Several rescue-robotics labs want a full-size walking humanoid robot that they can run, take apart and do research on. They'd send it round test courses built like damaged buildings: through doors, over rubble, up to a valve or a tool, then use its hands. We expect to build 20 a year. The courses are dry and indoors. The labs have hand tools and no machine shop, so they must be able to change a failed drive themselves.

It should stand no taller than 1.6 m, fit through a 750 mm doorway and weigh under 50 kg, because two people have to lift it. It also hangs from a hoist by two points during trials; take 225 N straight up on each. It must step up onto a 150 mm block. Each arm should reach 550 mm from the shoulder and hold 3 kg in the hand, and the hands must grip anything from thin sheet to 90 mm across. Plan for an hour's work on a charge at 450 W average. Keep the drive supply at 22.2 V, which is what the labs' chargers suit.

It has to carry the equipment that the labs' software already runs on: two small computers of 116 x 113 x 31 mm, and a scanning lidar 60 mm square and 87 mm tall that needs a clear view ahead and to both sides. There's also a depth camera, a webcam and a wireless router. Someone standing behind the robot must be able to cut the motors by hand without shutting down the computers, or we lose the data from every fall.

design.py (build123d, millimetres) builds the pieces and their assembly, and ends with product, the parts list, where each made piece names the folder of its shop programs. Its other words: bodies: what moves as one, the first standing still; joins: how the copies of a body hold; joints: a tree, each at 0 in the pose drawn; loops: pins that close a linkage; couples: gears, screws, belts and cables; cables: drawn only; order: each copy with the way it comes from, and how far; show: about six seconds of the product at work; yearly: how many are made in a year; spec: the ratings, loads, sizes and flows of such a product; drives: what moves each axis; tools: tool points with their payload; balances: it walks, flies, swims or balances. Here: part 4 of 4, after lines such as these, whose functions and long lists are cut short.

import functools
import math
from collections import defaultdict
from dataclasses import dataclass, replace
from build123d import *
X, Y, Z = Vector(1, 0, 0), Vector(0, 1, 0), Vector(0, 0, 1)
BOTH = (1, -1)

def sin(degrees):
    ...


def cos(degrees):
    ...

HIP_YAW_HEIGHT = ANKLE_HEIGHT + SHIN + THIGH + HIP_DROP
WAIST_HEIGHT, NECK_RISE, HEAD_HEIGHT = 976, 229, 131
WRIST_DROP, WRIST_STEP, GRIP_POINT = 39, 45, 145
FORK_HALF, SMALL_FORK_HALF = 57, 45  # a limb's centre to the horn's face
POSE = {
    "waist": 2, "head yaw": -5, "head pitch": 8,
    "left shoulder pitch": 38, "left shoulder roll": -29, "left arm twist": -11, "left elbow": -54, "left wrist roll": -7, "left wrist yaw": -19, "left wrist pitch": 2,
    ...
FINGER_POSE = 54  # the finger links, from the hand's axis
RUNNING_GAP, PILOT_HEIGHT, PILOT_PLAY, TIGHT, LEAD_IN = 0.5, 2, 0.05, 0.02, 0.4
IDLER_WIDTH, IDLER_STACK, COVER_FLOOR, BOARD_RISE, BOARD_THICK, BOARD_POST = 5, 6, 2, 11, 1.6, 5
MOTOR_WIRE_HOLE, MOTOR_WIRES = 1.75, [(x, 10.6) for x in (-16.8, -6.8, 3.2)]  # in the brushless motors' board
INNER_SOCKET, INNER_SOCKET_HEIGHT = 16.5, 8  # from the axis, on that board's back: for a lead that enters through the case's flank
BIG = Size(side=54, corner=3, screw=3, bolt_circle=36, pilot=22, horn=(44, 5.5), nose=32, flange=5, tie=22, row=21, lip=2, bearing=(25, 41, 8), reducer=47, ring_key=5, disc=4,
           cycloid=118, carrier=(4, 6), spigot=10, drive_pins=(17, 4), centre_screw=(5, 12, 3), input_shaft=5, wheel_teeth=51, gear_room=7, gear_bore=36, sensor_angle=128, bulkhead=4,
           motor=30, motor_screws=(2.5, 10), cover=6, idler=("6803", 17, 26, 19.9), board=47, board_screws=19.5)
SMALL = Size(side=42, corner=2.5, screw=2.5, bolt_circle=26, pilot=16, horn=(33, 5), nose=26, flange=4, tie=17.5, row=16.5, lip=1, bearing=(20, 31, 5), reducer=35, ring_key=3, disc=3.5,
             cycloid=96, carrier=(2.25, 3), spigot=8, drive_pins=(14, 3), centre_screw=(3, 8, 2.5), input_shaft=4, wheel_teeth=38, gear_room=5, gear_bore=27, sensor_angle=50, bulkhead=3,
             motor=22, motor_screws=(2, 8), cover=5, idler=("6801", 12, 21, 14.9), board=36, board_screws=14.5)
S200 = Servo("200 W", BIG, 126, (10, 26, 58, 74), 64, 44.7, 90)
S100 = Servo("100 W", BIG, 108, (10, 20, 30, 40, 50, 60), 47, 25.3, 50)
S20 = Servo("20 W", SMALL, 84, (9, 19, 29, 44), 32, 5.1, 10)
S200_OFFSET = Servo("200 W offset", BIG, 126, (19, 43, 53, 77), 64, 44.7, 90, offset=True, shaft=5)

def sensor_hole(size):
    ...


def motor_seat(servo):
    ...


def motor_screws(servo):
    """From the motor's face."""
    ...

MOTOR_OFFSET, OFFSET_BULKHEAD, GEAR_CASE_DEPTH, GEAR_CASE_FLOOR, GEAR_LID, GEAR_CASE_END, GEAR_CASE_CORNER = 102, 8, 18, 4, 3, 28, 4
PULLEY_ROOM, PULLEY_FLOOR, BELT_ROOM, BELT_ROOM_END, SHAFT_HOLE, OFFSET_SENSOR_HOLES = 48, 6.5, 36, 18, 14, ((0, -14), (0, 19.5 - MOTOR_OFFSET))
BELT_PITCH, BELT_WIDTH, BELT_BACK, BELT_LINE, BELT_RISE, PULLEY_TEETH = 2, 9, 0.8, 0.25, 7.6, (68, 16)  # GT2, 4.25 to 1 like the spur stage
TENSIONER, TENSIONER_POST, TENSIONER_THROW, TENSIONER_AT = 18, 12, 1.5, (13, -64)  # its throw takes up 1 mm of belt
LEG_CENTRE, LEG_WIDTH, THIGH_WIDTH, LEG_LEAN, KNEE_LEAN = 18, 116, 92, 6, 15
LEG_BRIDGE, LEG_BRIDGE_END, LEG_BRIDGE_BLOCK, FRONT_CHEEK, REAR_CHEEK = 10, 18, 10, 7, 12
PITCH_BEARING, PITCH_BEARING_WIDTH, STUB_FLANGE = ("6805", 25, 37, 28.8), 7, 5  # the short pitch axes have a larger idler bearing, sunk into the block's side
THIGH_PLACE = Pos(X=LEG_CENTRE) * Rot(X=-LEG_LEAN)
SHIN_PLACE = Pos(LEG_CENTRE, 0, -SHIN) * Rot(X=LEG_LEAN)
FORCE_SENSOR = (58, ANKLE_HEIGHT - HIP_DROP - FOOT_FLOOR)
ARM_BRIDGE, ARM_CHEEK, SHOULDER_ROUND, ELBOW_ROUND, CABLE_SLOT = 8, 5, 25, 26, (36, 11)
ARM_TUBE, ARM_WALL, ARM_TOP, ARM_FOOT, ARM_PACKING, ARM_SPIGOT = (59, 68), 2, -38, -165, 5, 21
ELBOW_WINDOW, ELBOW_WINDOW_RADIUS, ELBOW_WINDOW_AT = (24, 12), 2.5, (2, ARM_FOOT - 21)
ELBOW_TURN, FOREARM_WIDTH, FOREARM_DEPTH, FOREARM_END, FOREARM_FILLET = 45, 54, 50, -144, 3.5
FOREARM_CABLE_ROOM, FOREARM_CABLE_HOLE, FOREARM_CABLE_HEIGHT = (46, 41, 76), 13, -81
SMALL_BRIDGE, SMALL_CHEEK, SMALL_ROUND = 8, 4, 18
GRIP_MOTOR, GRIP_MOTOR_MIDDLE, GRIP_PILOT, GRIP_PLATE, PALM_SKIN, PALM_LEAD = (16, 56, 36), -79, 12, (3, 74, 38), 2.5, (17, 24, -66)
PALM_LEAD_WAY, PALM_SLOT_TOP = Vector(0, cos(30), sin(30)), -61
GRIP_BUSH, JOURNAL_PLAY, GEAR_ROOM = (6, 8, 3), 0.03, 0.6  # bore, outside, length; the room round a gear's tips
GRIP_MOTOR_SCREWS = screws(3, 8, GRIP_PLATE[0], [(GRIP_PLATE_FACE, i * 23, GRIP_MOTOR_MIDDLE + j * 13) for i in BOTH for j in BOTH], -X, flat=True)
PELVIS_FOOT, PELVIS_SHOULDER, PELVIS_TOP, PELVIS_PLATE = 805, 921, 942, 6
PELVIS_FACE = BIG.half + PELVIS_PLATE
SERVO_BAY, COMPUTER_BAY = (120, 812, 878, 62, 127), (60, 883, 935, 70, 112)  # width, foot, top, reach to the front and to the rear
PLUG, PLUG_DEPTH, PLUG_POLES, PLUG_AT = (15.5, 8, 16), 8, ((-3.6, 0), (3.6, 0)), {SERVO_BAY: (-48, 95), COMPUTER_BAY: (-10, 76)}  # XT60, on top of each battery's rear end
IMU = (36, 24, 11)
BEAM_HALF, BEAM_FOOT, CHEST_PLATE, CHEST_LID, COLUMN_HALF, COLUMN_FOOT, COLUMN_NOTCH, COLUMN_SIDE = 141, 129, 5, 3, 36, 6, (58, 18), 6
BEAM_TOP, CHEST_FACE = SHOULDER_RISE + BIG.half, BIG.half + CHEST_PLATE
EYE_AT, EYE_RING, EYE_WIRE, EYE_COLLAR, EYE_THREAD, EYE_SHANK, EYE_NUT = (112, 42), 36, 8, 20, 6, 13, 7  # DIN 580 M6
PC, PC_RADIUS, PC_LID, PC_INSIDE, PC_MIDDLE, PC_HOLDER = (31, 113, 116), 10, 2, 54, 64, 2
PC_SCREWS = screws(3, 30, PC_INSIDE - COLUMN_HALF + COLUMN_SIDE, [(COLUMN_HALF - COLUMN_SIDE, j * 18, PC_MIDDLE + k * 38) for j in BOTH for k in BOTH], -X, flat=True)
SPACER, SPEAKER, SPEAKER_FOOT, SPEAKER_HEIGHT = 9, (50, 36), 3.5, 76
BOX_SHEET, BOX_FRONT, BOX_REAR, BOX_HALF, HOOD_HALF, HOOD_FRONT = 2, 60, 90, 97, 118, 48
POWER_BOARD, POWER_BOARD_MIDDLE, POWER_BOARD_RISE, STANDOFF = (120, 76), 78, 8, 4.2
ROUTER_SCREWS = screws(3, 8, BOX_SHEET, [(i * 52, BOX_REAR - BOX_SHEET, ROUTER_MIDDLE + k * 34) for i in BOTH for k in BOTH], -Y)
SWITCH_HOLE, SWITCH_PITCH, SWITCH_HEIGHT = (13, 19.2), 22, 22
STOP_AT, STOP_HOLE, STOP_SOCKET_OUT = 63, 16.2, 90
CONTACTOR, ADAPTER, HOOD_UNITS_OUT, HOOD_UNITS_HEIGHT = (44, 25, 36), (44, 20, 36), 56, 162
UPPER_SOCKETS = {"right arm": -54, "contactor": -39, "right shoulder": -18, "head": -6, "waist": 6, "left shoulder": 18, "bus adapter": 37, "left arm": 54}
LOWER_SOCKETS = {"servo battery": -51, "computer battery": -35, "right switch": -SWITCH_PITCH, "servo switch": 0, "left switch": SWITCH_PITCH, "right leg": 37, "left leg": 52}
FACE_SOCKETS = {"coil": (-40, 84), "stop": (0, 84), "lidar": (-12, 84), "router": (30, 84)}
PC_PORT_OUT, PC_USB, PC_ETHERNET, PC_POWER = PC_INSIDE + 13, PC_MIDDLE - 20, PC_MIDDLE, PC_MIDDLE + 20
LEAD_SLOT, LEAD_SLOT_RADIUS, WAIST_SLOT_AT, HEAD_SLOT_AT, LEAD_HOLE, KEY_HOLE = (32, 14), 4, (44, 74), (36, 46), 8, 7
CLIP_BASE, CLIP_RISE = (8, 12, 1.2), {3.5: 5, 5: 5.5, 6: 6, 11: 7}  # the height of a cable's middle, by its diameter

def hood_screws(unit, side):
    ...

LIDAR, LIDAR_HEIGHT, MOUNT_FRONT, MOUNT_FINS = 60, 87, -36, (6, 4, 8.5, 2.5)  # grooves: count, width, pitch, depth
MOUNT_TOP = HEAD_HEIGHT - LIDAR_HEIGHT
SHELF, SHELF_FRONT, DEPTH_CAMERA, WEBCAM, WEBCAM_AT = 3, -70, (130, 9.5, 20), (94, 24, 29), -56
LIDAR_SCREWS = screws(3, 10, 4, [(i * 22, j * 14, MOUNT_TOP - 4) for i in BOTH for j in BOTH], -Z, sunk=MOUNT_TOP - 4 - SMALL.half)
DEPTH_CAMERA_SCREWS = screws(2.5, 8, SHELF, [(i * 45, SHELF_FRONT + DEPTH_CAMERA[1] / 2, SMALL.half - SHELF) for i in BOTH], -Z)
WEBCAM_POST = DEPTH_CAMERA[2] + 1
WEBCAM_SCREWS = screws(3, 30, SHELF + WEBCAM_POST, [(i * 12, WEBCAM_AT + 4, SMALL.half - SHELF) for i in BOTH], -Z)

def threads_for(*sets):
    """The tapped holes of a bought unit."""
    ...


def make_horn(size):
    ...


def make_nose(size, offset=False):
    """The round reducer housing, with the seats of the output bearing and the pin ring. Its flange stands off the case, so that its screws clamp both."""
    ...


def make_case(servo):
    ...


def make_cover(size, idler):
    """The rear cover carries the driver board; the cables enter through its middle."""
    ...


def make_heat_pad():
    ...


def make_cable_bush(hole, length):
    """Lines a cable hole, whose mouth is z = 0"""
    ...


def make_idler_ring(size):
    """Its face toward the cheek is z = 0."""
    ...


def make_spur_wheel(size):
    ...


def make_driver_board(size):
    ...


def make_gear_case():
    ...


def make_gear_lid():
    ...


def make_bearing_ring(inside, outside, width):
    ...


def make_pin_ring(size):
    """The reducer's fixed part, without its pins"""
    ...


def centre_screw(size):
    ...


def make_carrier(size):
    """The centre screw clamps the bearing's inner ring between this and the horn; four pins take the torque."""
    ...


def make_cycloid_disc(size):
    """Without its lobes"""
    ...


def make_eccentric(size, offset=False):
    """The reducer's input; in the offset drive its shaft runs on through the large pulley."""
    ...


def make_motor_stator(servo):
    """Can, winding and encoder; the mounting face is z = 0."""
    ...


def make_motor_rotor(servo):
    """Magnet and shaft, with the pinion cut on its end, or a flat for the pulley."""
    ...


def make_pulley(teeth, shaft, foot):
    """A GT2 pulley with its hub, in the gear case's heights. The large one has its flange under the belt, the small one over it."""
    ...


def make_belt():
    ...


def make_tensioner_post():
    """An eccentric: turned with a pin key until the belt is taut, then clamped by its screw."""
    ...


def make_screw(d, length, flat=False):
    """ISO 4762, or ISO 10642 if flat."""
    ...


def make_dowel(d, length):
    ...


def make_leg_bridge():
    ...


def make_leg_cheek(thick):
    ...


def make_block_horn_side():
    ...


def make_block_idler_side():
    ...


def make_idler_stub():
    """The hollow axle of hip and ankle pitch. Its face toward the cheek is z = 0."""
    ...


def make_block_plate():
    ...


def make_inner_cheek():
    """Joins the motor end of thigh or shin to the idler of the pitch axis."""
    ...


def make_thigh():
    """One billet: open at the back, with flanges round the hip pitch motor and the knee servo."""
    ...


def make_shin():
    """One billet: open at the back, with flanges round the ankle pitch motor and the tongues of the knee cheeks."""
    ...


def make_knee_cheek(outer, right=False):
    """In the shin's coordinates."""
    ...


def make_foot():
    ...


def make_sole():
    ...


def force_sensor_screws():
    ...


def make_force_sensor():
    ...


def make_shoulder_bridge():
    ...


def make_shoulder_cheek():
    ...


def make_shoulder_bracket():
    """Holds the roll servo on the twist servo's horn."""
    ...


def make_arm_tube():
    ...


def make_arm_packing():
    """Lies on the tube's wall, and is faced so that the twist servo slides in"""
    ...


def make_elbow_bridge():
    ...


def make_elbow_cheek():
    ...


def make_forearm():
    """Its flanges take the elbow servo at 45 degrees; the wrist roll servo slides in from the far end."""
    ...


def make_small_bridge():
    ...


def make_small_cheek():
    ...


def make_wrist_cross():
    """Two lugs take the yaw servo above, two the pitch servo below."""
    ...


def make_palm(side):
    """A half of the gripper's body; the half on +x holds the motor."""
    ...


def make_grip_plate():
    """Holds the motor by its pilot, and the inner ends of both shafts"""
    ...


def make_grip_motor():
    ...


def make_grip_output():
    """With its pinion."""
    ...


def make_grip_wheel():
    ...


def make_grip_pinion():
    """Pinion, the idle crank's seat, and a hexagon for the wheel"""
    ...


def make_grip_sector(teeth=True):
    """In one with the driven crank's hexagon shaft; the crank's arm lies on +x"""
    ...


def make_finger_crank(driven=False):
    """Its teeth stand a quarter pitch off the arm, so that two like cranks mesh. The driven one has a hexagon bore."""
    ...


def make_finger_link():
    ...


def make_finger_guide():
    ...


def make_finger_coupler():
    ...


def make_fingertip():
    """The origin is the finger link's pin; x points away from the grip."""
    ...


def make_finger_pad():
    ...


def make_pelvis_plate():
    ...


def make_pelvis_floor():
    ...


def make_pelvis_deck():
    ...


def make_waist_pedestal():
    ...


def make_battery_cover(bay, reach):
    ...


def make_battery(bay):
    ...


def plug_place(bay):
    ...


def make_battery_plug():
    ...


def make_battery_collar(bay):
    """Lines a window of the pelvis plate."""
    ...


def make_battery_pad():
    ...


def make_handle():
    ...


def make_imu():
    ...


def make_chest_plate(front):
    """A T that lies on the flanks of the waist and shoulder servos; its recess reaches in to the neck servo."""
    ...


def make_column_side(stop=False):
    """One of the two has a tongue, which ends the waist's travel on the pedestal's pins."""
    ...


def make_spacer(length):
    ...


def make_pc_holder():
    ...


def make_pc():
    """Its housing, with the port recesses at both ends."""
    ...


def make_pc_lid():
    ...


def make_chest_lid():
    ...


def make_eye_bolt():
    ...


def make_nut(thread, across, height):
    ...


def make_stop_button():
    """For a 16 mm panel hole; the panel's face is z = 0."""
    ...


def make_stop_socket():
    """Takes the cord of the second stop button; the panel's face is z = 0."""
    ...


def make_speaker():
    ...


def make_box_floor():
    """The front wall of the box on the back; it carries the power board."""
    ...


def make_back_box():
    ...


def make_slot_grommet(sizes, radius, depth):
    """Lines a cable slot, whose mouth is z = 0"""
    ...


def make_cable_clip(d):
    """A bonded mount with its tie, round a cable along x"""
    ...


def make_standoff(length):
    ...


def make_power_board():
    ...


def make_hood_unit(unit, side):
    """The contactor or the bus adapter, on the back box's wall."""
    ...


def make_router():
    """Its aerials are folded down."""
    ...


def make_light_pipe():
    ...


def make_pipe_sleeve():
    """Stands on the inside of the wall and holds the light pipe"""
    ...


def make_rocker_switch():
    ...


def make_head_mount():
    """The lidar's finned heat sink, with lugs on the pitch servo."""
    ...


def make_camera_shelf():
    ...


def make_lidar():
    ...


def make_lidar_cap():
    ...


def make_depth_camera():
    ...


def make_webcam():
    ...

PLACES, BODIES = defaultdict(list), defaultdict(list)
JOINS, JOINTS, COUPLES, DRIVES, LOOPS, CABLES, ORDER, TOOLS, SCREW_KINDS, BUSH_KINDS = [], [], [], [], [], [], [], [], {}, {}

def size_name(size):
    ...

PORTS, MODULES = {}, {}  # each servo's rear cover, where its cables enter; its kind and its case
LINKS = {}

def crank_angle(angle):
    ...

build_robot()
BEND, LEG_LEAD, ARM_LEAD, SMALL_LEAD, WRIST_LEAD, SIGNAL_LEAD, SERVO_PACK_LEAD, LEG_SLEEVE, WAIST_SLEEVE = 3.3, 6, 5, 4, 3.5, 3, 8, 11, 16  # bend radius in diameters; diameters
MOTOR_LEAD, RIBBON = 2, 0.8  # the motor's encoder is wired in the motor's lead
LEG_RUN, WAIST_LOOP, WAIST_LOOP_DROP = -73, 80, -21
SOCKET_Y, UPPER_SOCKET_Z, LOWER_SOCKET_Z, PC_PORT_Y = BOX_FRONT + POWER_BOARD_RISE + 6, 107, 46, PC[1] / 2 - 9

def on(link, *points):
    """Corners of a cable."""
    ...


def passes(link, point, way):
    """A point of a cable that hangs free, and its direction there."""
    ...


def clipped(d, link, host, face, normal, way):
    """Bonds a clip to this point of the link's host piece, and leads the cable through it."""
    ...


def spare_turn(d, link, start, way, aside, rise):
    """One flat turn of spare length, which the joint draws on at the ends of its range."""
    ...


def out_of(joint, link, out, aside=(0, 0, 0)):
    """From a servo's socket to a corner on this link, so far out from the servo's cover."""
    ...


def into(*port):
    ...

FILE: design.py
def cable(d, *runs):
    corners, through = [corner for run in runs for corner in run], []
    for k, (body, p, way) in enumerate(corners):
        before, after = ((b[1] - a[1]).normalized() for a, b in (corners[max(k - 1, 0):][:2], corners[min(k, len(corners) - 2):][:2]))
        turn = 0 if way else before.get_angle(after)
        if turn < 1:
            stations = [(p, way or after)]
        else:
            inward, radius, steps = (after - before * before.dot(after)).normalized(), BEND * d, math.ceil(turn / 31)
            centre = p - before * radius * math.tan(math.radians(turn / 2)) + inward * radius
            stations = [(centre + (before * sin(a) - inward * cos(a)) * radius, before * cos(a) + inward * sin(a)) for a in (turn * n / steps for n in range(steps + 1))]
        through += [[body, list(point), list(direction)] for point, direction in stations if not through or (point - Vector(through[-1][1])).length > 1]
    CABLES.append({"d": d, "finish": "black rubber", "through": through})


def wire_leg(side, i):
    pelvis, fork, block_link, ankle_block, foot = replace(LINKS["pelvis"], side=i), *(LINKS[f"{side} {body}"] for body in ("hip fork", "hip block", "ankle block", "foot"))
    thigh, shin = LINKS[f"{side} thigh"].sub(THIGH_PLACE), LINKS[f"{side} shin"].sub(SHIN_PLACE)
    front, back, pitch, knee = (0, -3.2, 0), (0, 3.2, 0), 27, 21
    inside, x = LEG_RUN + CLIP_RISE[LEG_SLEEVE], 72
    cable(LEG_LEAD, out_of(f"{side} hip yaw", pelvis, 37, back), on(pelvis, (x, PELVIS_FACE + CLIP_RISE[LEG_LEAD], 934.5)), clipped(LEG_LEAD, pelvis, "Pelvis plate-2", (x, PELVIS_FACE, 900), Y, -Z),
          spare_turn(LEG_LEAD, pelvis, (x + 6, 46, 852), -Z, Y, X), passes(fork, (3.2, 100, -5), (0, 0.3, -1)), into(f"{side} hip roll", fork, 33, (3.2, 0, 0)))
    hip = passes(block_link, (-56, 56, 14), -Y) + clipped(LEG_SLEEVE, thigh, "Inner cheek", (inside, 3.2, -38), -X, -Z)
    cable(LEG_LEAD, out_of(f"{side} hip roll", block_link, 28, (-3.2, 0, 0)), on(block_link, (-56, 97, 14)), hip, into(f"{side} hip pitch", thigh, pitch, back))
    upper = [*on(thigh, (LEG_RUN, -3.2, -122), (LEG_RUN, -3.2, -146), (-53, -3, -182)), *clipped(LEG_SLEEVE, thigh, "Thigh", (-THIGH_WIDTH / 2, 1.5, -199), -X, (0, 9, -34)),
             *on(thigh, (-53, 6, -216), (LEG_RUN, 17, -254), (LEG_RUN, 23.3, -279))]
    cable(LEG_LEAD, out_of(f"{side} hip pitch", thigh, pitch, front), upper[1:-1], into(f"{side} knee", thigh, knee, front))
    lower = on(shin, (LEG_RUN, 29.6, 279)) + clipped(LEG_SLEEVE, shin, "inner knee cheek", (inside, 16.4, 229.5), -X, (0, -26.4, -99)) + on(shin, (LEG_RUN, 3.2, 180), (LEG_RUN, 3.2, 122))
    cable(LEG_LEAD, out_of(f"{side} knee", shin, knee, back), lower[1:-1], into(f"{side} ankle pitch", shin, pitch, back))
    ankle = on(shin, (LEG_RUN, -3.2, 82)) + clipped(LEG_SLEEVE, shin, "Inner cheek", (inside, -1.9, 51), -X, (0, 2.6, -62)) + on(shin, (LEG_RUN, -0.6, 20))
    socket = (-INNER_SOCKET, S200.length - FORK_HALF - BOARD_RISE - INNER_SOCKET_HEIGHT, 0)
    cable(LEG_LEAD, out_of(f"{side} ankle pitch", shin, pitch, front), on(shin, (LEG_RUN, 0, 0)), on(ankle_block, (-12, 0, 0), socket))
    cable(LEG_SLEEVE, hip, upper[1:])
    cable(LEG_SLEEVE, lower, ankle)
    cable(SMALL_LEAD, out_of(f"{side} ankle roll", foot, 23), on(foot, (0, 92, -82), (0, FORCE_SENSOR[0] / 2, -82)))


def wire_arm(side, i):
    chest = replace(LINKS["chest"], side=i)
    fork, block_link, upper, forearm, wrist_fork, wrist, hand = (LINKS[f"{side} {body}"] for body in ("shoulder fork", "shoulder block", "upper arm", "forearm", "wrist fork", "wrist block", "hand"))
    x = UPPER_SOCKETS["left shoulder"]
    cable(LEG_LEAD, on(chest, (x, SOCKET_Y, UPPER_SOCKET_Z), (x, SOCKET_Y, 129), (x - 4, 30, 129), (27, 14, 131)), into(f"{side} shoulder pitch", chest, 16.5))
    x, rise, back = UPPER_SOCKETS["left arm"], CLIP_RISE[ARM_LEAD], ARM_TUBE[1] / 2
    cable(ARM_LEAD, on(chest, (x, SOCKET_Y, UPPER_SOCKET_Z), (x, SOCKET_Y, 139), (BOX_HALF + rise, SOCKET_Y, 139)), clipped(ARM_LEAD, chest, "Back box", (BOX_HALF, SOCKET_Y, 112), X, -Z),
          passes(chest, (118, 44, 66), (0.3, -1, 0)), passes(chest, (158, 0, 96), (0.4, 0, 1)), clipped(ARM_LEAD, fork, "Shoulder bridge", (ARM_BRIDGE / 2, 38, -BIG.half), -Z, Y),
          on(fork, (ARM_BRIDGE / 2, 68, -BIG.half - rise), (28, 80, -39)), into(f"{side} shoulder roll", fork, 17, (-2.7, 0, 0)))
    cable(ARM_LEAD, out_of(f"{side} shoulder roll", block_link, 17, (2.7, 0, 0)), passes(block_link, (2.7, 68, -22), -Z), spare_turn(ARM_LEAD, upper, (-14, back + 11, -105), -Z, X, -Y),
          clipped(ARM_LEAD, upper, "Arm tube", (0, back, -157), Y, -Z), on(upper, (0, back + rise, -186)), into(f"{side} arm twist", upper, 45, (2.7, 2, 0)))
    cable(ARM_LEAD, out_of(f"{side} arm twist", upper, 45, (-2.7, 2, 0)), on(upper, (-76, 2, -186)), into(f"{side} elbow", upper, 25, (0, -2, 2)))
    hole = FOREARM_CABLE_HEIGHT
    cable(SMALL_LEAD, out_of(f"{side} elbow", forearm, 16.5, (0, 2, -2)), on(forearm, (-68, 23, -23), (-30.5, 23, -23), (-30.5, 61, -46), (-2.1, 61, -54), (-2.1, 61, hole)), into(f"{side} wrist roll", forearm, 6, (-2.1, 0, 0)))
    cable(WRIST_LEAD, out_of(f"{side} wrist roll", forearm, 6, (2.1, 0, 0)), on(forearm, (2.1, 60, hole), (-32, 60, hole)),
          clipped(WRIST_LEAD, forearm, "Forearm", (-FOREARM_WIDTH / 2, 40, hole), -X, -Y), passes(forearm, (-32, 18, -98), -Z), spare_turn(WRIST_LEAD, forearm, (-32, 18, -116), -Z, Y, -X),
          clipped(WRIST_LEAD, wrist_fork, "Small cheek", (-SMALL_FORK_HALF - SMALL_CHEEK, -1.8, -14), -X, -Z), into(f"{side} wrist yaw", wrist_fork, 15, (0, -1.8, 0)))
    cable(WRIST_LEAD, out_of(f"{side} wrist yaw", wrist, 15, (0, 1.8, 0)), on(wrist, (-54, 21, -25), (-24, 54, -25)), into(f"{side} wrist pitch", wrist, 15, (-1.8, 0, 0)))
    cable(WRIST_LEAD, out_of(f"{side} wrist pitch", hand, 15, (1.8, 0, 0)), on(hand.unit(), *[Vector(PALM_LEAD) + PALM_LEAD_WAY * out for out in (34.5, 3)]))


def waist_loop(out=0, up=0):
    """Round the front of the pedestal, from the chest's left to the pelvis' right; at the end of the waist's range it closes to 105 across."""
    ties = [(LINKS["chest"], 0, angle) for angle in (30, 0, -25)] + [(LINKS["pelvis"], WAIST_HEIGHT, angle) for angle in (-100, -140)]
    return [tie for link, z, a in ties for tie in passes(link, ((WAIST_LOOP + out) * cos(a), (WAIST_LOOP + out) * sin(a), z + WAIST_LOOP_DROP + up), (sin(a), -cos(a), 0))]


def wire_waist():
    chest, pelvis, z, level = LINKS["chest"], LINKS["pelvis"], WAIST_LOOP_DROP, WAIST_HEIGHT + WAIST_LOOP_DROP
    down = lambda socket, up=0: on(chest, (LOWER_SOCKETS[socket], SOCKET_Y, LOWER_SOCKET_Z), (LOWER_SOCKETS[socket], SOCKET_Y, z + up))
    plug = lambda bay: on(pelvis, plug_place(bay).position + Z * (PLUG[2] - PLUG_DEPTH))
    for bay in PLUG_AT:  # plus and minus
        for pole in PLUG_POLES:
            cable(WRIST_LEAD, on(pelvis, *[(plug_place(bay) * Pos(*pole, z)).position for z in (PLUG[2] - PLUG_DEPTH, -PLUG_DEPTH)]))
    cable(WAIST_SLEEVE, waist_loop())
    cable(LEG_LEAD, down("right leg", 3), waist_loop(3, 3), into("right hip yaw", pelvis, level + 3 - HIP_YAW_HEIGHT - S100.length, (0, -3.2, 0)))
    cable(LEG_LEAD, down("left leg", -3), waist_loop(3, -3), on(pelvis, (-84, -22, level - 5), (-70, 67, 942), (70, 67, 942)), into("left hip yaw", pelvis, 44.5, (0, -3.2, 0)))
    cable(SERVO_PACK_LEAD, down("servo battery"), on(chest, (30, 66, z - 4)), waist_loop(-4), on(pelvis, (-74, -26, level), (-70, 50, level), (*PLUG_AT[SERVO_BAY], level)), plug(SERVO_BAY))
    cable(ARM_LEAD, down("computer battery", 6), on(chest, (30, 66, z + 6)), waist_loop(-1, 6), on(pelvis, (-78, -26, level + 7), (-60, 55, level + 7), (*PLUG_AT[COMPUTER_BAY], level + 4)), plug(COMPUTER_BAY))
    cable(SIGNAL_LEAD, on(chest, (PC_PORT_OUT, PC_PORT_Y, PC_USB - 3), (PC_PORT_OUT, 79, PC_USB - 3), (57, 78, 12), (57, 78, z - 6)), waist_loop(-1, -6),
          on(pelvis, (-72, -32, level - 6), (-64, 0, level - 6), (-64, 0, PELVIS_FOOT - 8), (-IMU[1] / 2, 0, PELVIS_FOOT - 8)))


def wire_chest():
    chest, face, wall, hood = LINKS["chest"], SOCKET_Y - 4, BOX_REAR - 6, HOOD_UNITS_HEIGHT - CONTACTOR[2] / 2
    to_face = lambda socket: on(chest, *[(FACE_SOCKETS[socket][0], y, FACE_SOCKETS[socket][1]) for y in (wall, face)])
    upper = lambda socket, z: on(chest, (UPPER_SOCKETS[socket], SOCKET_Y, UPPER_SOCKET_Z), (UPPER_SOCKETS[socket], SOCKET_Y, z))
    cable(ARM_LEAD, upper("waist", 125.5), into("waist", chest, 17.5, (2, 0, 0)))
    cable(SMALL_LEAD, upper("head", 133), into("head yaw", chest, 12, (2.2, 0, 0)))
    cable(SERVO_PACK_LEAD, upper("contactor", hood))
    cable(ARM_LEAD, upper("bus adapter", hood))
    cable(SIGNAL_LEAD, on(chest, (FACE_SOCKETS["coil"][0], wall, hood)), to_face("coil"))
    cable(SIGNAL_LEAD, on(chest, (0, STOP_AT + 7.5, 168), (0, wall, 168)), to_face("stop"))
    cable(SIGNAL_LEAD, on(chest, (7.5, STOP_AT, 168), (STOP_SOCKET_OUT - 6, STOP_AT, 168)))
    cable(SIGNAL_LEAD, on(chest, *[(FACE_SOCKETS["router"][0], y, FACE_SOCKETS["router"][1]) for y in (face, BOX_REAR)]))
    cable(SIGNAL_LEAD, on(chest, (73, 81, hood), (73, 81, PC_USB + 3), (PC_PORT_OUT, PC_PORT_Y, PC_USB + 3)))
    for switch in ("right switch", "servo switch", "left switch"):
        cable(SIGNAL_LEAD, on(chest, *[(LOWER_SOCKETS[switch], SOCKET_Y + 1, z) for z in (SWITCH_HEIGHT + 3.9, LOWER_SOCKET_Z)]))
    for half in (replace(chest, side=i) for i in BOTH):
        cable(SMALL_LEAD, on(half, (PC_PORT_OUT, PC_PORT_Y, PC_POWER), (PC_PORT_OUT, SOCKET_Y + 1, PC_POWER), (52, SOCKET_Y + 1, PC_POWER)))
        cable(ARM_LEAD, on(half, (PC_PORT_OUT, PC_PORT_Y, PC_ETHERNET), (PC_PORT_OUT, BOX_REAR, PC_ETHERNET)))
    front = lambda i, z: on(chest, (i * PC_PORT_OUT, -PC_PORT_Y, z), (i * PC_PORT_OUT, -68, z))
    cable(SIGNAL_LEAD, front(-1, PC_ETHERNET), on(chest, (25, -66, 14)), front(1, PC_USB)[::-1])
    cable(SIGNAL_LEAD, front(-1, PC_POWER), on(chest, (-42, -60, SPEAKER_HEIGHT), (1.5 - SPEAKER[0] / 2, -60, SPEAKER_HEIGHT)))

    neck, head, (x, y) = LINKS["neck"], LINKS["head"], HEAD_SLOT_AT
    cable(SMALL_LEAD, out_of("head yaw", chest, 12, (-2.2, 0, 0)), on(chest, (-13, y - 3, 134), (10 - x, y - 3, 168)), passes(chest, (10 - x, y - 3, BEAM_TOP + 6), Z),
          spare_turn(SMALL_LEAD, chest, (10 - x, y - 3, 216), Z, Y, -X), passes(neck, (-54, 17, WRIST_DROP), -Y), into("head pitch", neck, 15))
    loop = lambda k: [*passes(head, (-32 - 4 * k, 48, 20), (0, 0.4, -1)), *spare_turn(SIGNAL_LEAD, chest, (2 - x - 4 * k - SIGNAL_LEAD, y + 3, 222), -Z, Y, X),
                      *passes(chest, (2 - x - 4 * k, y + 3, BEAM_TOP + 6), -Z)]
    lidar = lambda z: on(head, (-20, LIDAR / 2, MOUNT_TOP + z), (-20, 42, MOUNT_TOP + z))
    cable(SIGNAL_LEAD, lidar(8), loop(0), on(chest, (2 - x, y + 3, 165), (-12, y + 3, 133), (FACE_SOCKETS["lidar"][0], wall, 133)), to_face("lidar"))
    sensors = (lidar(14), on(head, (-36, WEBCAM_AT + WEBCAM[1] / 2, 52), (-36, 24, 52)), on(head, (-44, SHELF_FRONT + DEPTH_CAMERA[1], 31), (-44, 36, 33)))
    for k, start in enumerate(sensors, 1):
        out, z = -68 - 3.2 * k, PC_USB + 3.2 * (k - 2)
        cable(SIGNAL_LEAD, start, loop(k), on(chest, (2 - x - 4 * k, y + 3, 133), (out, 82, 133), (out, 82, z), (-PC_PORT_OUT, 64, z), (-PC_PORT_OUT, PC_PORT_Y, z)))


def wire_module(joint, servo, case):
    """The motor's lead, long enough to lift the cover off, and the output encoder's ribbon, which is bonded down and passes the board's rim."""
    size, motor, board = servo.size, motor_seat(servo).position, BOARD_RISE - servo.length
    outward, rim = X.rotate(Axis.Z, 180 - size.sensor_angle), X.rotate(Axis.Z, size.sensor_angle) * (size.bore + size.board) / 4
    start, corner = (Vector(motor.X, motor.Y) + outward * (size.motor / 2 + out) for out in (0, 8))
    cable(MOTOR_LEAD, on(case, start + Z * (board + 26), corner + Z * (board + 26), corner + Z * (board + 1.4), (0, -MOTOR_WIRES[0][1], board + 1.4)))
    if servo.offset:
        (a, b), floor = OFFSET_SENSOR_HOLES, GEAR_CASE_FLOOR + RIBBON
        way = [(*a, 0), (*a, floor), (*b, floor), (*b, -20)]
        way = [Vector(p) + Vector(0, MOTOR_OFFSET, -size.nose) for p in way]
    else:
        way = [Vector(*sensor_hole(size), z) for z in (-size.nose, motor.Z - 4)]
    socket = 6.8 - servo.length
    cable(RIBBON, on(case, *way, rim + Z * (board + 6), rim + Z * socket, rim * 0.75 + Z * socket))


wire_waist()
wire_chest()
for joint, module in MODULES.items():
    wire_module(joint, *module)
for side, i in zip(("left", "right"), BOTH):
    wire_leg(side, i)
    wire_arm(side, i)

# ================================================================ The pieces: how each is built, and what it is
PIECES, MAKERS = {}, {}
ALUMINIUM, SHEET, BLACK = "aluminium 6061-T6", "aluminium 5052-H32", "black anodised"


def made(name, make, *sizes, material=ALUMINIUM, finish=BLACK):
    MAKERS[name] = functools.partial(make, *sizes)
    PIECES[name] = {"folder": name.lower().replace(" ", "_"), "material": material, "finish": finish}


def bought(name, sold_as, make, *sizes, **more):
    MAKERS[name] = functools.partial(make, *sizes)
    PIECES[name] = {"bought": sold_as, **more}

for size, (reducer_grams, bearing_grams) in ((BIG, (146, 50)), (SMALL, (70, 15))):
    n, (bore, outside, width), idler = size_name(size), size.bearing, size.idler
    made(f"Horn {n}", make_horn, size, material="aluminium 7075-T6")
    made(f"Reducer nose {n}", make_nose, size)
    made(f"Rear cover {n}", make_cover, size, False)
    made(f"Idler cover {n}", make_cover, size, True)
    made(f"Idler ring {n}", make_idler_ring, size)
    made(f"Spur wheel {n}", make_spur_wheel, size, material="alloy steel 42CrMo4", finish="steel")
    made(f"Driver board {n}", make_driver_board, size, material="FR4", finish="green plastic")
    steel = {"material": "steel", "finish": "steel"}
    sold_as = f"sealed crossed roller bearing {bore} x {outside} x {width}"
    bought(f"Output bearing inner ring {n}", sold_as, make_bearing_ring, bore, size.race - 0.25, width, grams=bearing_grams / 2, **steel)
    bought(f"Output bearing outer ring {n}", sold_as, make_bearing_ring, size.race + 0.25, outside, width, grams=bearing_grams / 2, **steel)
    sold_as = f"cycloidal reducer set {size.reducer} mm, {size.cycloid}:1, with magnetic output encoder"
    bought(f"Pin ring {n}", sold_as, make_pin_ring, size, grams=round(0.42 * reducer_grams), **steel)
    bought(f"Carrier {n}", sold_as, make_carrier, size, grams=round(0.16 * reducer_grams), threads=threads_for(centre_screw(size)), **steel)
    bought(f"Cycloid disc {n}", sold_as, make_cycloid_disc, size, grams=round(0.16 * reducer_grams), **steel)
    bought(f"Eccentric {n}", sold_as, make_eccentric, size, grams=round(0.1 * reducer_grams), **steel)
    if size is BIG:
        bought("Offset eccentric", sold_as, make_eccentric, size, True, grams=round(0.11 * reducer_grams), **steel)
    bought(f"Bearing {idler[0]} inner ring", f"BEARING {idler[0]}", make_bearing_ring, idler[1], idler[3], IDLER_WIDTH)
    bought(f"Bearing {idler[0]} outer ring", f"BEARING {idler[0]}", make_bearing_ring, idler[3] + 0.5, idler[2], IDLER_WIDTH)
for servo, sold_as, grams in ((S200, "brushless motor 24 V 200 W, 30 x 64, with encoder and pinion", 310), (S200_OFFSET, "brushless motor 24 V 200 W, 30 x 64, with encoder", 310),
                              (S100, "brushless motor 24 V 100 W, 30 x 47, with encoder and pinion", 220), (S20, "coreless DC motor 24 V 20 W, 22 x 32, with encoder and pinion", 75)):
    made(f"Servo case {servo.name}", make_case, servo)
    bought(f"Motor stator {servo.name}", sold_as, make_motor_stator, servo, grams=round(0.76 * grams), material="steel", finish="steel", threads=threads_for(motor_screws(servo)))
    bought(f"Motor rotor {servo.name}", sold_as, make_motor_rotor, servo, grams=round(0.24 * grams), material="steel", finish="steel")
made("Offset reducer nose", make_nose, BIG, True)
made("Gear case", make_gear_case)
made("Gear lid", make_gear_lid)
bought("Heat pad", "self-adhesive thermal pad 7 x 1, 6 W/mK", make_heat_pad, material="silicone", finish="grey rubber", grams=0.1)
bought("Large pulley", "timing pulley GT2, 68 teeth, bore 5 with keyway", make_pulley, PULLEY_TEETH[0], BIG.input_shaft, RUNNING_GAP, material="aluminium", finish="aluminium", grams=25)
bought("Small pulley", "timing pulley GT2, 16 teeth, bore 5 with flat", make_pulley, PULLEY_TEETH[1], S200_OFFSET.shaft + TIGHT, GEAR_CASE_FLOOR + RUNNING_GAP, grams=5, **steel)
bought("Belt", "timing belt GT2 292 x 9", make_belt, material="rubber", finish="black rubber", grams=4)
sold_as = "eccentric belt tensioner with ball-bearing roller 18 x 9.5"
bought("Tensioner post", sold_as, make_tensioner_post, material="aluminium", finish="aluminium", grams=3)
bought("Tensioner roller", sold_as, make_bearing_ring, TENSIONER_POST + 0.1, TENSIONER, BELT_WIDTH + 0.5, grams=7, **steel)
nylon = {"material": "PA6", "finish": "black plastic"}
for name, (hole, length) in sorted(BUSH_KINDS.items()):
    bought(name, f"nylon cable bush for a {hole} mm hole, {length:g} long", make_cable_bush, hole, length, grams=0.3, **nylon)
for d in CLIP_RISE:
    bought(f"Cable clip {d:g} mm", f"adhesive cable mount with tie, for {d:g} mm", make_cable_clip, d, grams=0.4, **nylon)
bought("Slot grommet", "nylon grommet for a 32 x 14 slot", make_slot_grommet, LEAD_SLOT, LEAD_SLOT_RADIUS, CHEST_LID + 0.5, grams=0.5, **nylon)
bought("Elbow grommet", "nylon grommet for a 24 x 12 slot", make_slot_grommet, ELBOW_WINDOW, ELBOW_WINDOW_RADIUS, ARM_CHEEK, grams=0.5, **nylon)

made("Leg bridge", make_leg_bridge)
made("Front leg cheek", make_leg_cheek, FRONT_CHEEK)
made("Rear leg cheek", make_leg_cheek, REAR_CHEEK)
made("Block horn side", make_block_horn_side)
made("Block idler side", make_block_idler_side)
made("Idler stub", make_idler_stub)
n, bore, outside, inner_ring = PITCH_BEARING
bought(f"Bearing {n} inner ring", f"BEARING {n}", make_bearing_ring, bore, inner_ring, PITCH_BEARING_WIDTH)
bought(f"Bearing {n} outer ring", f"BEARING {n}", make_bearing_ring, inner_ring + 0.5, outside, PITCH_BEARING_WIDTH)
made("Block plate", make_block_plate)
made("Inner cheek", make_inner_cheek)
made("Thigh", make_thigh)
made("Shin", make_shin)
made("Left outer knee cheek", make_knee_cheek, True)
made("Left inner knee cheek", make_knee_cheek, False)
made("Right outer knee cheek", make_knee_cheek, True, True)
made("Right inner knee cheek", make_knee_cheek, False, True)
made("Foot", make_foot)
made("Sole", make_sole, material="rubber NR", finish="dark grey rubber")
bought("Force sensor", "six-axis force and torque sensor 58 mm with amplifier, 24 V, RS-485", make_force_sensor, material="stainless steel", finish="stainless steel", grams=400, threads=threads_for(*force_sensor_screws()))

made("Shoulder bridge", make_shoulder_bridge)
made("Shoulder cheek", make_shoulder_cheek)
made("Shoulder bracket", make_shoulder_bracket)
made("Arm tube", make_arm_tube, material="aluminium 6063-T6")
made("Arm packing", make_arm_packing)
made("Elbow bridge", make_elbow_bridge)
made("Elbow cheek", make_elbow_cheek)
made("Forearm", make_forearm)
made("Small bridge", make_small_bridge)
made("Small cheek", make_small_cheek)
made("Wrist cross", make_wrist_cross)
made("Palm half", make_palm, -1)
made("Motor palm half", make_palm, 1)
made("Finger crank", make_finger_crank, material="aluminium 7075-T6")
made("Driven finger crank", make_finger_crank, True, material="aluminium 7075-T6")
made("Finger link", make_finger_link)
made("Finger guide", make_finger_guide)
made("Finger coupler", make_finger_coupler)
made("Fingertip", make_fingertip)
made("Finger pad", make_finger_pad, material="rubber NR", finish="dark grey rubber")
gear_steel = {"material": "case-hardening steel 16MnCr5", "finish": "blackened steel"}
made("Gripper sector", make_grip_sector, **gear_steel)
made("Gripper pinion", make_grip_pinion, **gear_steel)
made("Gripper wheel", make_grip_wheel, **gear_steel)
made("Gripper motor plate", make_grip_plate)
bought("Gripper bush", "wrapped plain bearing bush 6 x 8 x 3, steel-backed PTFE", make_bearing_ring, *GRIP_BUSH, material="steel", finish="steel", grams=0.5)
sold_as = "flat DC gear motor 24 V 10 W, 1 N m at 77 rpm, 1.6 N m peak, with encoder, RS-485 driver and hardened pinion"
bought("Gripper motor", sold_as, make_grip_motor, material="steel", finish="black plastic", grams=110, threads=threads_for(GRIP_MOTOR_SCREWS))
bought("Gripper motor output", sold_as, make_grip_output, material="steel", finish="steel", grams=5)
for d, length in ((3, 10), (3, 14), (3, 24), (4, 12), (6, 16)):  # hardened, to ISO 8734, which has the same sizes
    bought(f"Dowel {d}x{length}", f"ISO2338 {d}x{length}", make_dowel, d, length)

made("Pelvis plate", make_pelvis_plate)
made("Pelvis floor", make_pelvis_floor)
made("Pelvis deck", make_pelvis_deck, material=SHEET)
made("Waist pedestal", make_waist_pedestal)
made("Servo battery front cover", make_battery_cover, SERVO_BAY, SERVO_BAY[3], material=SHEET)
made("Servo battery rear cover", make_battery_cover, SERVO_BAY, SERVO_BAY[4], material=SHEET)
made("Computer battery front cover", make_battery_cover, COMPUTER_BAY, COMPUTER_BAY[3], material=SHEET)
made("Computer battery rear cover", make_battery_cover, COMPUTER_BAY, COMPUTER_BAY[4], material=SHEET)
made("Servo battery collar", make_battery_collar, SERVO_BAY, material="rubber NR", finish="black rubber")
made("Computer battery collar", make_battery_collar, COMPUTER_BAY, material="rubber NR", finish="black rubber")
made("Battery pad", make_battery_pad, material="foam", finish="black foam")
made("Handle", make_handle, material="steel S235JR", finish="zinc steel")
plastic = {"material": "ABS", "finish": "black plastic"}
bought("Servo battery", "lithium-polymer battery 22.2 V 24 Ah with protection circuit and thermistor", make_battery, SERVO_BAY, grams=2730, **plastic)
bought("Computer battery", "lithium-polymer battery 18.5 V 11 Ah with protection circuit and thermistor", make_battery, COMPUTER_BAY, grams=1050, **plastic)
bought("Battery plug", "plug XT60, 60 A", make_battery_plug, grams=4, **nylon)
bought("Inertial unit", "inertial measurement unit, USB 5 V", make_imu, grams=17, **plastic)

made("Front chest plate", make_chest_plate, True)
made("Rear chest plate", make_chest_plate, False)
made("Column side", make_column_side)
made("Stop column side", make_column_side, True)
made("Computer spacer", make_spacer, PC_INSIDE - PC_HOLDER - COLUMN_HALF)
made("Box spacer", make_spacer, BOX_FRONT - CHEST_FACE)
made("Computer holder", make_pc_holder, material=SHEET)
made("Chest lid", make_chest_lid)
made("Box floor", make_box_floor, material=SHEET)
made("Back box", make_back_box, material=SHEET)
made("Power board", make_power_board, material="FR4", finish="green plastic")
sold_as = "mini PC 19 V 40 W, 8 GB, 128 GB SSD"
bought("Computer", sold_as, make_pc, material="aluminium", finish="aluminium", grams=450, threads=threads_for(PC_SCREWS))
bought("Computer lid", sold_as, make_pc_lid, grams=30, **plastic)
bought("Router", "wireless router 12 V 6 W", make_router, grams=230, threads=threads_for(ROUTER_SCREWS), **plastic)
bought("Speaker", "USB speaker 5 V 3 W", make_speaker, grams=90, **plastic)
bought("Contactor", "DC contactor 100 A, coil 24 V", make_hood_unit, CONTACTOR, -1, grams=120, threads=threads_for(hood_screws(CONTACTOR, -1)), **plastic)
bought("Bus adapter", "USB to four RS-485 adapter, 5 V", make_hood_unit, ADAPTER, 1, grams=35, threads=threads_for(hood_screws(ADAPTER, 1)), **plastic)
bought("Light pipe", "light pipe 2.8 x 19", make_light_pipe, material="PC", finish="clear", grams=0.2)
bought("Light pipe sleeve", "nylon spacer 7 x 8, bore 2.9", make_pipe_sleeve, grams=0.3, **nylon)
bought("Rocker switch", "SWITCH rocker", make_rocker_switch)
sold_as = "emergency stop switch 16 mm, latching, normally closed, 24 V 3 A"
bought("Stop button", sold_as, make_stop_button, material="ABS", finish="red plastic", grams=22, threads=[{"male": True, "d": 16, "pitch": 1, "from": [0, 0, 0], "to": [0, 0, -12]}])
bought("Stop button nut", "panel nut M16x1", make_nut, 16, 20, 4, grams=2, threads=[{"male": False, "d": 16, "pitch": 1, "from": [0, 0, 0], "to": [0, 0, 4]}], **plastic)
bought("Stop socket", "panel socket M16x1, 2 poles, 24 V 3 A", make_stop_socket, grams=15, threads=[{"male": True, "d": 16, "pitch": 1, "from": [0, 0, 0], "to": [0, 0, -12]}], **plastic)
bought("Eye bolt", "lifting eye bolt M6, DIN 580, 75 kg", make_eye_bolt, material="steel", finish="blackened steel", grams=44,
       threads=[{"male": True, "d": EYE_THREAD, "pitch": 1, "from": [0, 0, 0], "to": [0, 0, -EYE_SHANK]}])
bought("Lock nut M6", "ISO7040 M6", make_nut, EYE_THREAD, 10, EYE_NUT)
for length in (POWER_BOARD_RISE, BOX_REAR - BOX_SHEET - BOX_FRONT):
    bought(f"Standoff M3x{length}", f"STANDOFF M3x{length}", make_standoff, length)  # self-clinching, drawn without its head

made("Head mount", make_head_mount)
made("Camera shelf", make_camera_shelf, finish="aluminium")
made("Webcam post", make_spacer, WEBCAM_POST)
sold_as = "scanning lidar 12 V 8 W, 270 degrees, 30 m"
bought("Lidar", sold_as, make_lidar, grams=190, threads=threads_for(LIDAR_SCREWS), **plastic)
bought("Lidar cap", sold_as, make_lidar_cap, material="ABS", finish="#1f4f8f plastic", grams=20)
bought("Depth camera", "depth camera, USB 5 V", make_depth_camera, material="ABS", finish="#14467e plastic", grams=35, threads=threads_for(DEPTH_CAMERA_SCREWS))
bought("Webcam", "HD webcam, USB 5 V", make_webcam, grams=60, threads=threads_for(WEBCAM_SCREWS), **plastic)
for name, s in sorted(SCREW_KINDS.items(), key=lambda kind: (kind[1].flat, kind[1].d, kind[1].length)):
    bought(name, f"{'ISO10642' if s.flat else 'ISO4762'} M{s.d:g}x{s.length:g}", make_screw, s.d, s.length, s.flat, finish="blackened steel" if s.flat else "zinc steel")


def copies(name):
    piece = MAKERS[name]()
    return [place * piece for place in PLACES[name]]


if __name__ == "__main__":
    assembly = Compound(children=[
        *copies("Horn 54 mm"),  # Horn 54 mm
        *copies("Reducer nose 54 mm"),  # Reducer nose 54 mm
        *copies("Rear cover 54 mm"),  # Rear cover 54 mm
        *copies("Idler cover 54 mm"),  # Idler cover 54 mm
        *copies("Idler ring 54 mm"),  # Idler ring 54 mm
        *copies("Spur wheel 54 mm"),  # Spur wheel 54 mm
        *copies("Driver board 54 mm"),  # Driver board 54 mm
        *copies("Output bearing inner ring 54 mm"),  # Output bearing inner ring 54 mm
        *copies("Output bearing outer ring 54 mm"),  # Output bearing outer ring 54 mm
        *copies("Pin ring 54 mm"),  # Pin ring 54 mm
        *copies("Carrier 54 mm"),  # Carrier 54 mm
        *copies("Cycloid disc 54 mm"),  # Cycloid disc 54 mm
        *copies("Eccentric 54 mm"),  # Eccentric 54 mm
        *copies("Offset eccentric"),  # Offset eccentric
        *copies("Bearing 6803 inner ring"),  # Bearing 6803 inner ring
        *copies("Bearing 6803 outer ring"),  # Bearing 6803 outer ring
        *copies("Horn 42 mm"),  # Horn 42 mm
        *copies("Reducer nose 42 mm"),  # Reducer nose 42 mm
        *copies("Rear cover 42 mm"),  # Rear cover 42 mm
        *copies("Idler cover 42 mm"),  # Idler cover 42 mm
        *copies("Idler ring 42 mm"),  # Idler ring 42 mm
        *copies("Spur wheel 42 mm"),  # Spur wheel 42 mm
        *copies("Driver board 42 mm"),  # Driver board 42 mm
        *copies("Output bearing inner ring 42 mm"),  # Output bearing inner ring 42 mm
        *copies("Output bearing outer ring 42 mm"),  # Output bearing outer ring 42 mm
        *copies("Pin ring 42 mm"),  # Pin ring 42 mm
        *copies("Carrier 42 mm"),  # Carrier 42 mm
        *copies("Cycloid disc 42 mm"),  # Cycloid disc 42 mm
        *copies("Eccentric 42 mm"),  # Eccentric 42 mm
        *copies("Bearing 6801 inner ring"),  # Bearing 6801 inner ring
        *copies("Bearing 6801 outer ring"),  # Bearing 6801 outer ring
        *copies("Servo case 200 W"),  # Servo case 200 W
        *copies("Motor stator 200 W"),  # Motor stator 200 W
        *copies("Motor rotor 200 W"),  # Motor rotor 200 W
        *copies("Servo case 200 W offset"),  # Servo case 200 W offset
        *copies("Motor stator 200 W offset"),  # Motor stator 200 W offset
        *copies("Motor rotor 200 W offset"),  # Motor rotor 200 W offset
        *copies("Servo case 100 W"),  # Servo case 100 W
        *copies("Motor stator 100 W"),  # Motor stator 100 W
        *copies("Motor rotor 100 W"),  # Motor rotor 100 W
        *copies("Servo case 20 W"),  # Servo case 20 W
        *copies("Motor stator 20 W"),  # Motor stator 20 W
        *copies("Motor rotor 20 W"),  # Motor rotor 20 W
        *copies("Offset reducer nose"),  # Offset reducer nose
        *copies("Gear case"),  # Gear case
        *copies("Gear lid"),  # Gear lid
        *copies("Heat pad"),  # Heat pad
        *copies("Large pulley"),  # Large pulley
        *copies("Small pulley"),  # Small pulley
        *copies("Belt"),  # Belt
        *copies("Tensioner post"),  # Tensioner post
        *copies("Tensioner roller"),  # Tensioner roller
        *copies("Cable bush 12x2"),  # Cable bush 12x2
        *copies("Cable bush 14x12.5"),  # Cable bush 14x12.5
        *copies("Cable bush 14x6"),  # Cable bush 14x6
        *copies("Cable bush 16x4"),  # Cable bush 16x4
        *copies("Cable bush 17x2"),  # Cable bush 17x2
        *copies("Cable bush 22x12"),  # Cable bush 22x12
        *copies("Cable bush 22x3"),  # Cable bush 22x3
        *copies("Cable bush 22x5"),  # Cable bush 22x5
        *copies("Cable bush 22x8"),  # Cable bush 22x8
        *copies("Cable bush 9x7.5"),  # Cable bush 9x7.5
        *copies("Cable clip 3.5 mm"),  # Cable clip 3.5 mm
        *copies("Cable clip 5 mm"),  # Cable clip 5 mm
        *copies("Cable clip 6 mm"),  # Cable clip 6 mm
        *copies("Cable clip 11 mm"),  # Cable clip 11 mm
        *copies("Slot grommet"),  # Slot grommet
        *copies("Elbow grommet"),  # Elbow grommet
        *copies("Leg bridge"),  # Leg bridge
        *copies("Front leg cheek"),  # Front leg cheek
        *copies("Rear leg cheek"),  # Rear leg cheek
        *copies("Block horn side"),  # Block horn side
        *copies("Block idler side"),  # Block idler side
        *copies("Idler stub"),  # Idler stub
        *copies("Bearing 6805 inner ring"),  # Bearing 6805 inner ring
        *copies("Bearing 6805 outer ring"),  # Bearing 6805 outer ring
        *copies("Block plate"),  # Block plate
        *copies("Inner cheek"),  # Inner cheek
        *copies("Thigh"),  # Thigh
        *copies("Shin"),  # Shin
        *copies("Left outer knee cheek"),  # Left outer knee cheek
        *copies("Left inner knee cheek"),  # Left inner knee cheek
        *copies("Right outer knee cheek"),  # Right outer knee cheek
        *copies("Right inner knee cheek"),  # Right inner knee cheek
        *copies("Foot"),  # Foot
        *copies("Sole"),  # Sole
        *copies("Force sensor"),  # Force sensor
        *copies("Shoulder bridge"),  # Shoulder bridge
        *copies("Shoulder cheek"),  # Shoulder cheek
        *copies("Shoulder bracket"),  # Shoulder bracket
        *copies("Arm tube"),  # Arm tube
        *copies("Arm packing"),  # Arm packing
        *copies("Elbow bridge"),  # Elbow bridge
        *copies("Elbow cheek"),  # Elbow cheek
        *copies("Forearm"),  # Forearm
        *copies("Small bridge"),  # Small bridge
        *copies("Small cheek"),  # Small cheek
        *copies("Wrist cross"),  # Wrist cross
        *copies("Palm half"),  # Palm half
        *copies("Motor palm half"),  # Motor palm half
        *copies("Finger crank"),  # Finger crank
        *copies("Driven finger crank"),  # Driven finger crank
        *copies("Finger link"),  # Finger link
        *copies("Finger guide"),  # Finger guide
        *copies("Finger coupler"),  # Finger coupler
        *copies("Fingertip"),  # Fingertip
        *copies("Finger pad"),  # Finger pad
        *copies("Gripper sector"),  # Gripper sector
        *copies("Gripper pinion"),  # Gripper pinion
        *copies("Gripper wheel"),  # Gripper wheel
        *copies("Gripper motor plate"),  # Gripper motor plate
        *copies("Gripper bush"),  # Gripper bush
        *copies("Gripper motor"),  # Gripper motor
        *copies("Gripper motor output"),  # Gripper motor output
        *copies("Dowel 3x10"),  # Dowel 3x10
        *copies("Dowel 3x14"),  # Dowel 3x14
        *copies("Dowel 3x24"),  # Dowel 3x24
        *copies("Dowel 4x12"),  # Dowel 4x12
        *copies("Dowel 6x16"),  # Dowel 6x16
        *copies("Pelvis plate"),  # Pelvis plate
        *copies("Pelvis floor"),  # Pelvis floor
        *copies("Pelvis deck"),  # Pelvis deck
        *copies("Waist pedestal"),  # Waist pedestal
        *copies("Servo battery front cover"),  # Servo battery front cover
        *copies("Servo battery rear cover"),  # Servo battery rear cover
        *copies("Computer battery front cover"),  # Computer battery front cover
        *copies("Computer battery rear cover"),  # Computer battery rear cover
        *copies("Servo battery collar"),  # Servo battery collar
        *copies("Computer battery collar"),  # Computer battery collar
        *copies("Battery pad"),  # Battery pad
        *copies("Handle"),  # Handle
        *copies("Servo battery"),  # Servo battery
        *copies("Computer battery"),  # Computer battery
        *copies("Battery plug"),  # Battery plug
        *copies("Inertial unit"),  # Inertial unit
        *copies("Front chest plate"),  # Front chest plate
        *copies("Rear chest plate"),  # Rear chest plate
        *copies("Column side"),  # Column side
        *copies("Stop column side"),  # Stop column side
        *copies("Computer spacer"),  # Computer spacer
        *copies("Box spacer"),  # Box spacer
        *copies("Computer holder"),  # Computer holder
        *copies("Chest lid"),  # Chest lid
        *copies("Box floor"),  # Box floor
        *copies("Back box"),  # Back box
        *copies("Power board"),  # Power board
        *copies("Computer"),  # Computer
        *copies("Computer lid"),  # Computer lid
        *copies("Router"),  # Router
        *copies("Speaker"),  # Speaker
        *copies("Contactor"),  # Contactor
        *copies("Bus adapter"),  # Bus adapter
        *copies("Light pipe"),  # Light pipe
        *copies("Light pipe sleeve"),  # Light pipe sleeve
        *copies("Rocker switch"),  # Rocker switch
        *copies("Stop button"),  # Stop button
        *copies("Stop button nut"),  # Stop button nut
        *copies("Stop socket"),  # Stop socket
        *copies("Eye bolt"),  # Eye bolt
        *copies("Lock nut M6"),  # Lock nut M6
        *copies("Standoff M3x8"),  # Standoff M3x8
        *copies("Standoff M3x28"),  # Standoff M3x28
        *copies("Head mount"),  # Head mount
        *copies("Camera shelf"),  # Camera shelf
        *copies("Webcam post"),  # Webcam post
        *copies("Lidar"),  # Lidar
        *copies("Lidar cap"),  # Lidar cap
        *copies("Depth camera"),  # Depth camera
        *copies("Webcam"),  # Webcam
        *copies("Screw M2x6"),  # Screw M2x6
        *copies("Screw M2.5x6"),  # Screw M2.5x6
        *copies("Screw M2.5x8"),  # Screw M2.5x8
        *copies("Screw M3x6"),  # Screw M3x6
        *copies("Screw M3x8"),  # Screw M3x8
        *copies("Screw M3x10"),  # Screw M3x10
        *copies("Screw M3x12"),  # Screw M3x12
        *copies("Screw M3x30"),  # Screw M3x30
        *copies("Screw M3x35"),  # Screw M3x35
        *copies("Screw M4x10"),  # Screw M4x10
        *copies("Screw M5x12"),  # Screw M5x12
        *copies("Countersunk screw M3x8"),  # Countersunk screw M3x8
        *copies("Countersunk screw M3x12"),  # Countersunk screw M3x12
        *copies("Countersunk screw M3x30"),  # Countersunk screw M3x30
        *copies("Countersunk screw M4x10"),  # Countersunk screw M4x10
        *copies("Countersunk screw M4x12"),  # Countersunk screw M4x12
    ])


def move(seconds, *poses):
    return {"move": {joint: angle - POSE.get(joint, 0) for pose in poses for joint, angle in pose.items()}, "seconds": seconds}


def limb(side, joints, *angles):
    return {f"{side} {joint}": angle for joint, angle in zip(joints, angles)}


def leg(side, yaw=0, roll=0, pitch=0, knee=0):
    turns = limb(side, ("hip yaw", "hip roll", "hip pitch", "knee", "ankle pitch", "ankle roll"), yaw, roll, pitch, knee, -pitch - knee, -roll)
    return {joint: POSE[joint] + turn for joint, turn in turns.items()}


def arm(side, *angles):
    return limb(side, ("shoulder pitch", "shoulder roll", "arm twist", "elbow", "wrist roll", "wrist yaw", "wrist pitch"), *angles)


def trunk(waist, yaw, pitch):
    return {"waist": waist, "head yaw": yaw, "head pitch": pitch}


def grip(fingers):
    return {f"{side} grip": crank_angle(fingers) - crank_angle(FINGER_POSE) for side in ("left", "right")}


SHOW = [
    move(1, leg("left", 12, -10, -46, 84), arm("left", 30, -32, -10, -45, 0, -10, 0), arm("right", -25, -30, -10, -80, 20, 0, 0), trunk(15, 40, 20)),
    move(0.9, leg("left"), arm("left", -10, -30, -10, -75, 0, 0, 15), arm("right", -10, -30, -10, -75, 0, 0, 15), trunk(0, 0, -15)),
    move(1, leg("right", 12, -10, -38, 84), arm("left", -35, -25, -25, -85, -30, 20, -15), arm("right", 15, -35, 5, -60, 0, 20, -15), trunk(-15, -40, 20)),
    move(0.9, leg("right"), *[arm(side, -50, -15, -15, -55, 0, 15, 0) for side in ("left", "right")], trunk(0, 0, 25), grip(62)),
    move(2.3, grip(15)),
    move(1.1, arm("left", -75, -12, -30, -50, 70, 25, 25), arm("right", -25, -15, -30, -60, -70, -15, 25), trunk(-20, 15, 20)),
    move(1.8, POSE, grip(FINGER_POSE)),
]

product = {
    "name": "THORMANG3 humanoid robot",
    "yearly": 20,
    "pieces": PIECES,
    "bodies": dict(BODIES),
    "joins": JOINS,
    "joints": JOINTS,
    "couples": COUPLES,
    "loops": LOOPS,
    "drives": DRIVES,
    "tools": TOOLS,
    "balances": True,
    # Servo rail: 22.2 V, 20 A walking, from the servo battery through a 30 A fuse and the contactor to the power board's eight servo sockets,
    #   each with its own fuse: 15 A for a leg or a shoulder pitch, 8 A for the others. The contactor's coil hangs on the same battery, through a 2 A fuse, the servo switch
    #   and both stop buttons, the second on a 3 m cord from the chest lid's socket. Either cuts the drives and leaves the computers on.
    #   Each socket starts a chain of power and RS-485: waist; each shoulder pitch; head yaw, head pitch; each arm from shoulder roll to gripper;
    #   each leg from hip yaw to the ankle roll's inner socket, and from its outer one on to the force sensor.
    #   Every motor, with its own encoder and the output encoder, hangs on its module's driver board: 9.3 A (200 W), 5.5 A (100 W), 1.5 A (20 W). There are no brakes.
    # Computer rail: 18.5 V, 5 A, from the computer battery through a 10 A fuse, then a rocker switch and a 4 A fuse for each computer.
    #   Both batteries unplug, come out at the back and are charged on a bench charger; the robot has no charging input.
    # 12 V, 3 A, from the power board's converter, which runs while any of the three switches is on: lidar (1.5 A fuse) and router (1 A).
    # 5 V over USB: bus adapter and inertial unit from the left computer; lidar data, both cameras and the speaker from the right. Ethernet joins both to the router.
    "cables": CABLES,
    "order": ORDER,
    "show": SHOW,
    "spec": {"grams": 45000, "size": [None, None, 1375], "volts": 22.2, "watts": 450, "run_hours": 1,
             "loads": [{"on": f"Eye bolt-{k}", "newtons": 225, "way": [0, 0, 1]} for k in (1, 2)]},  # it hangs from a lift by both eyes
}
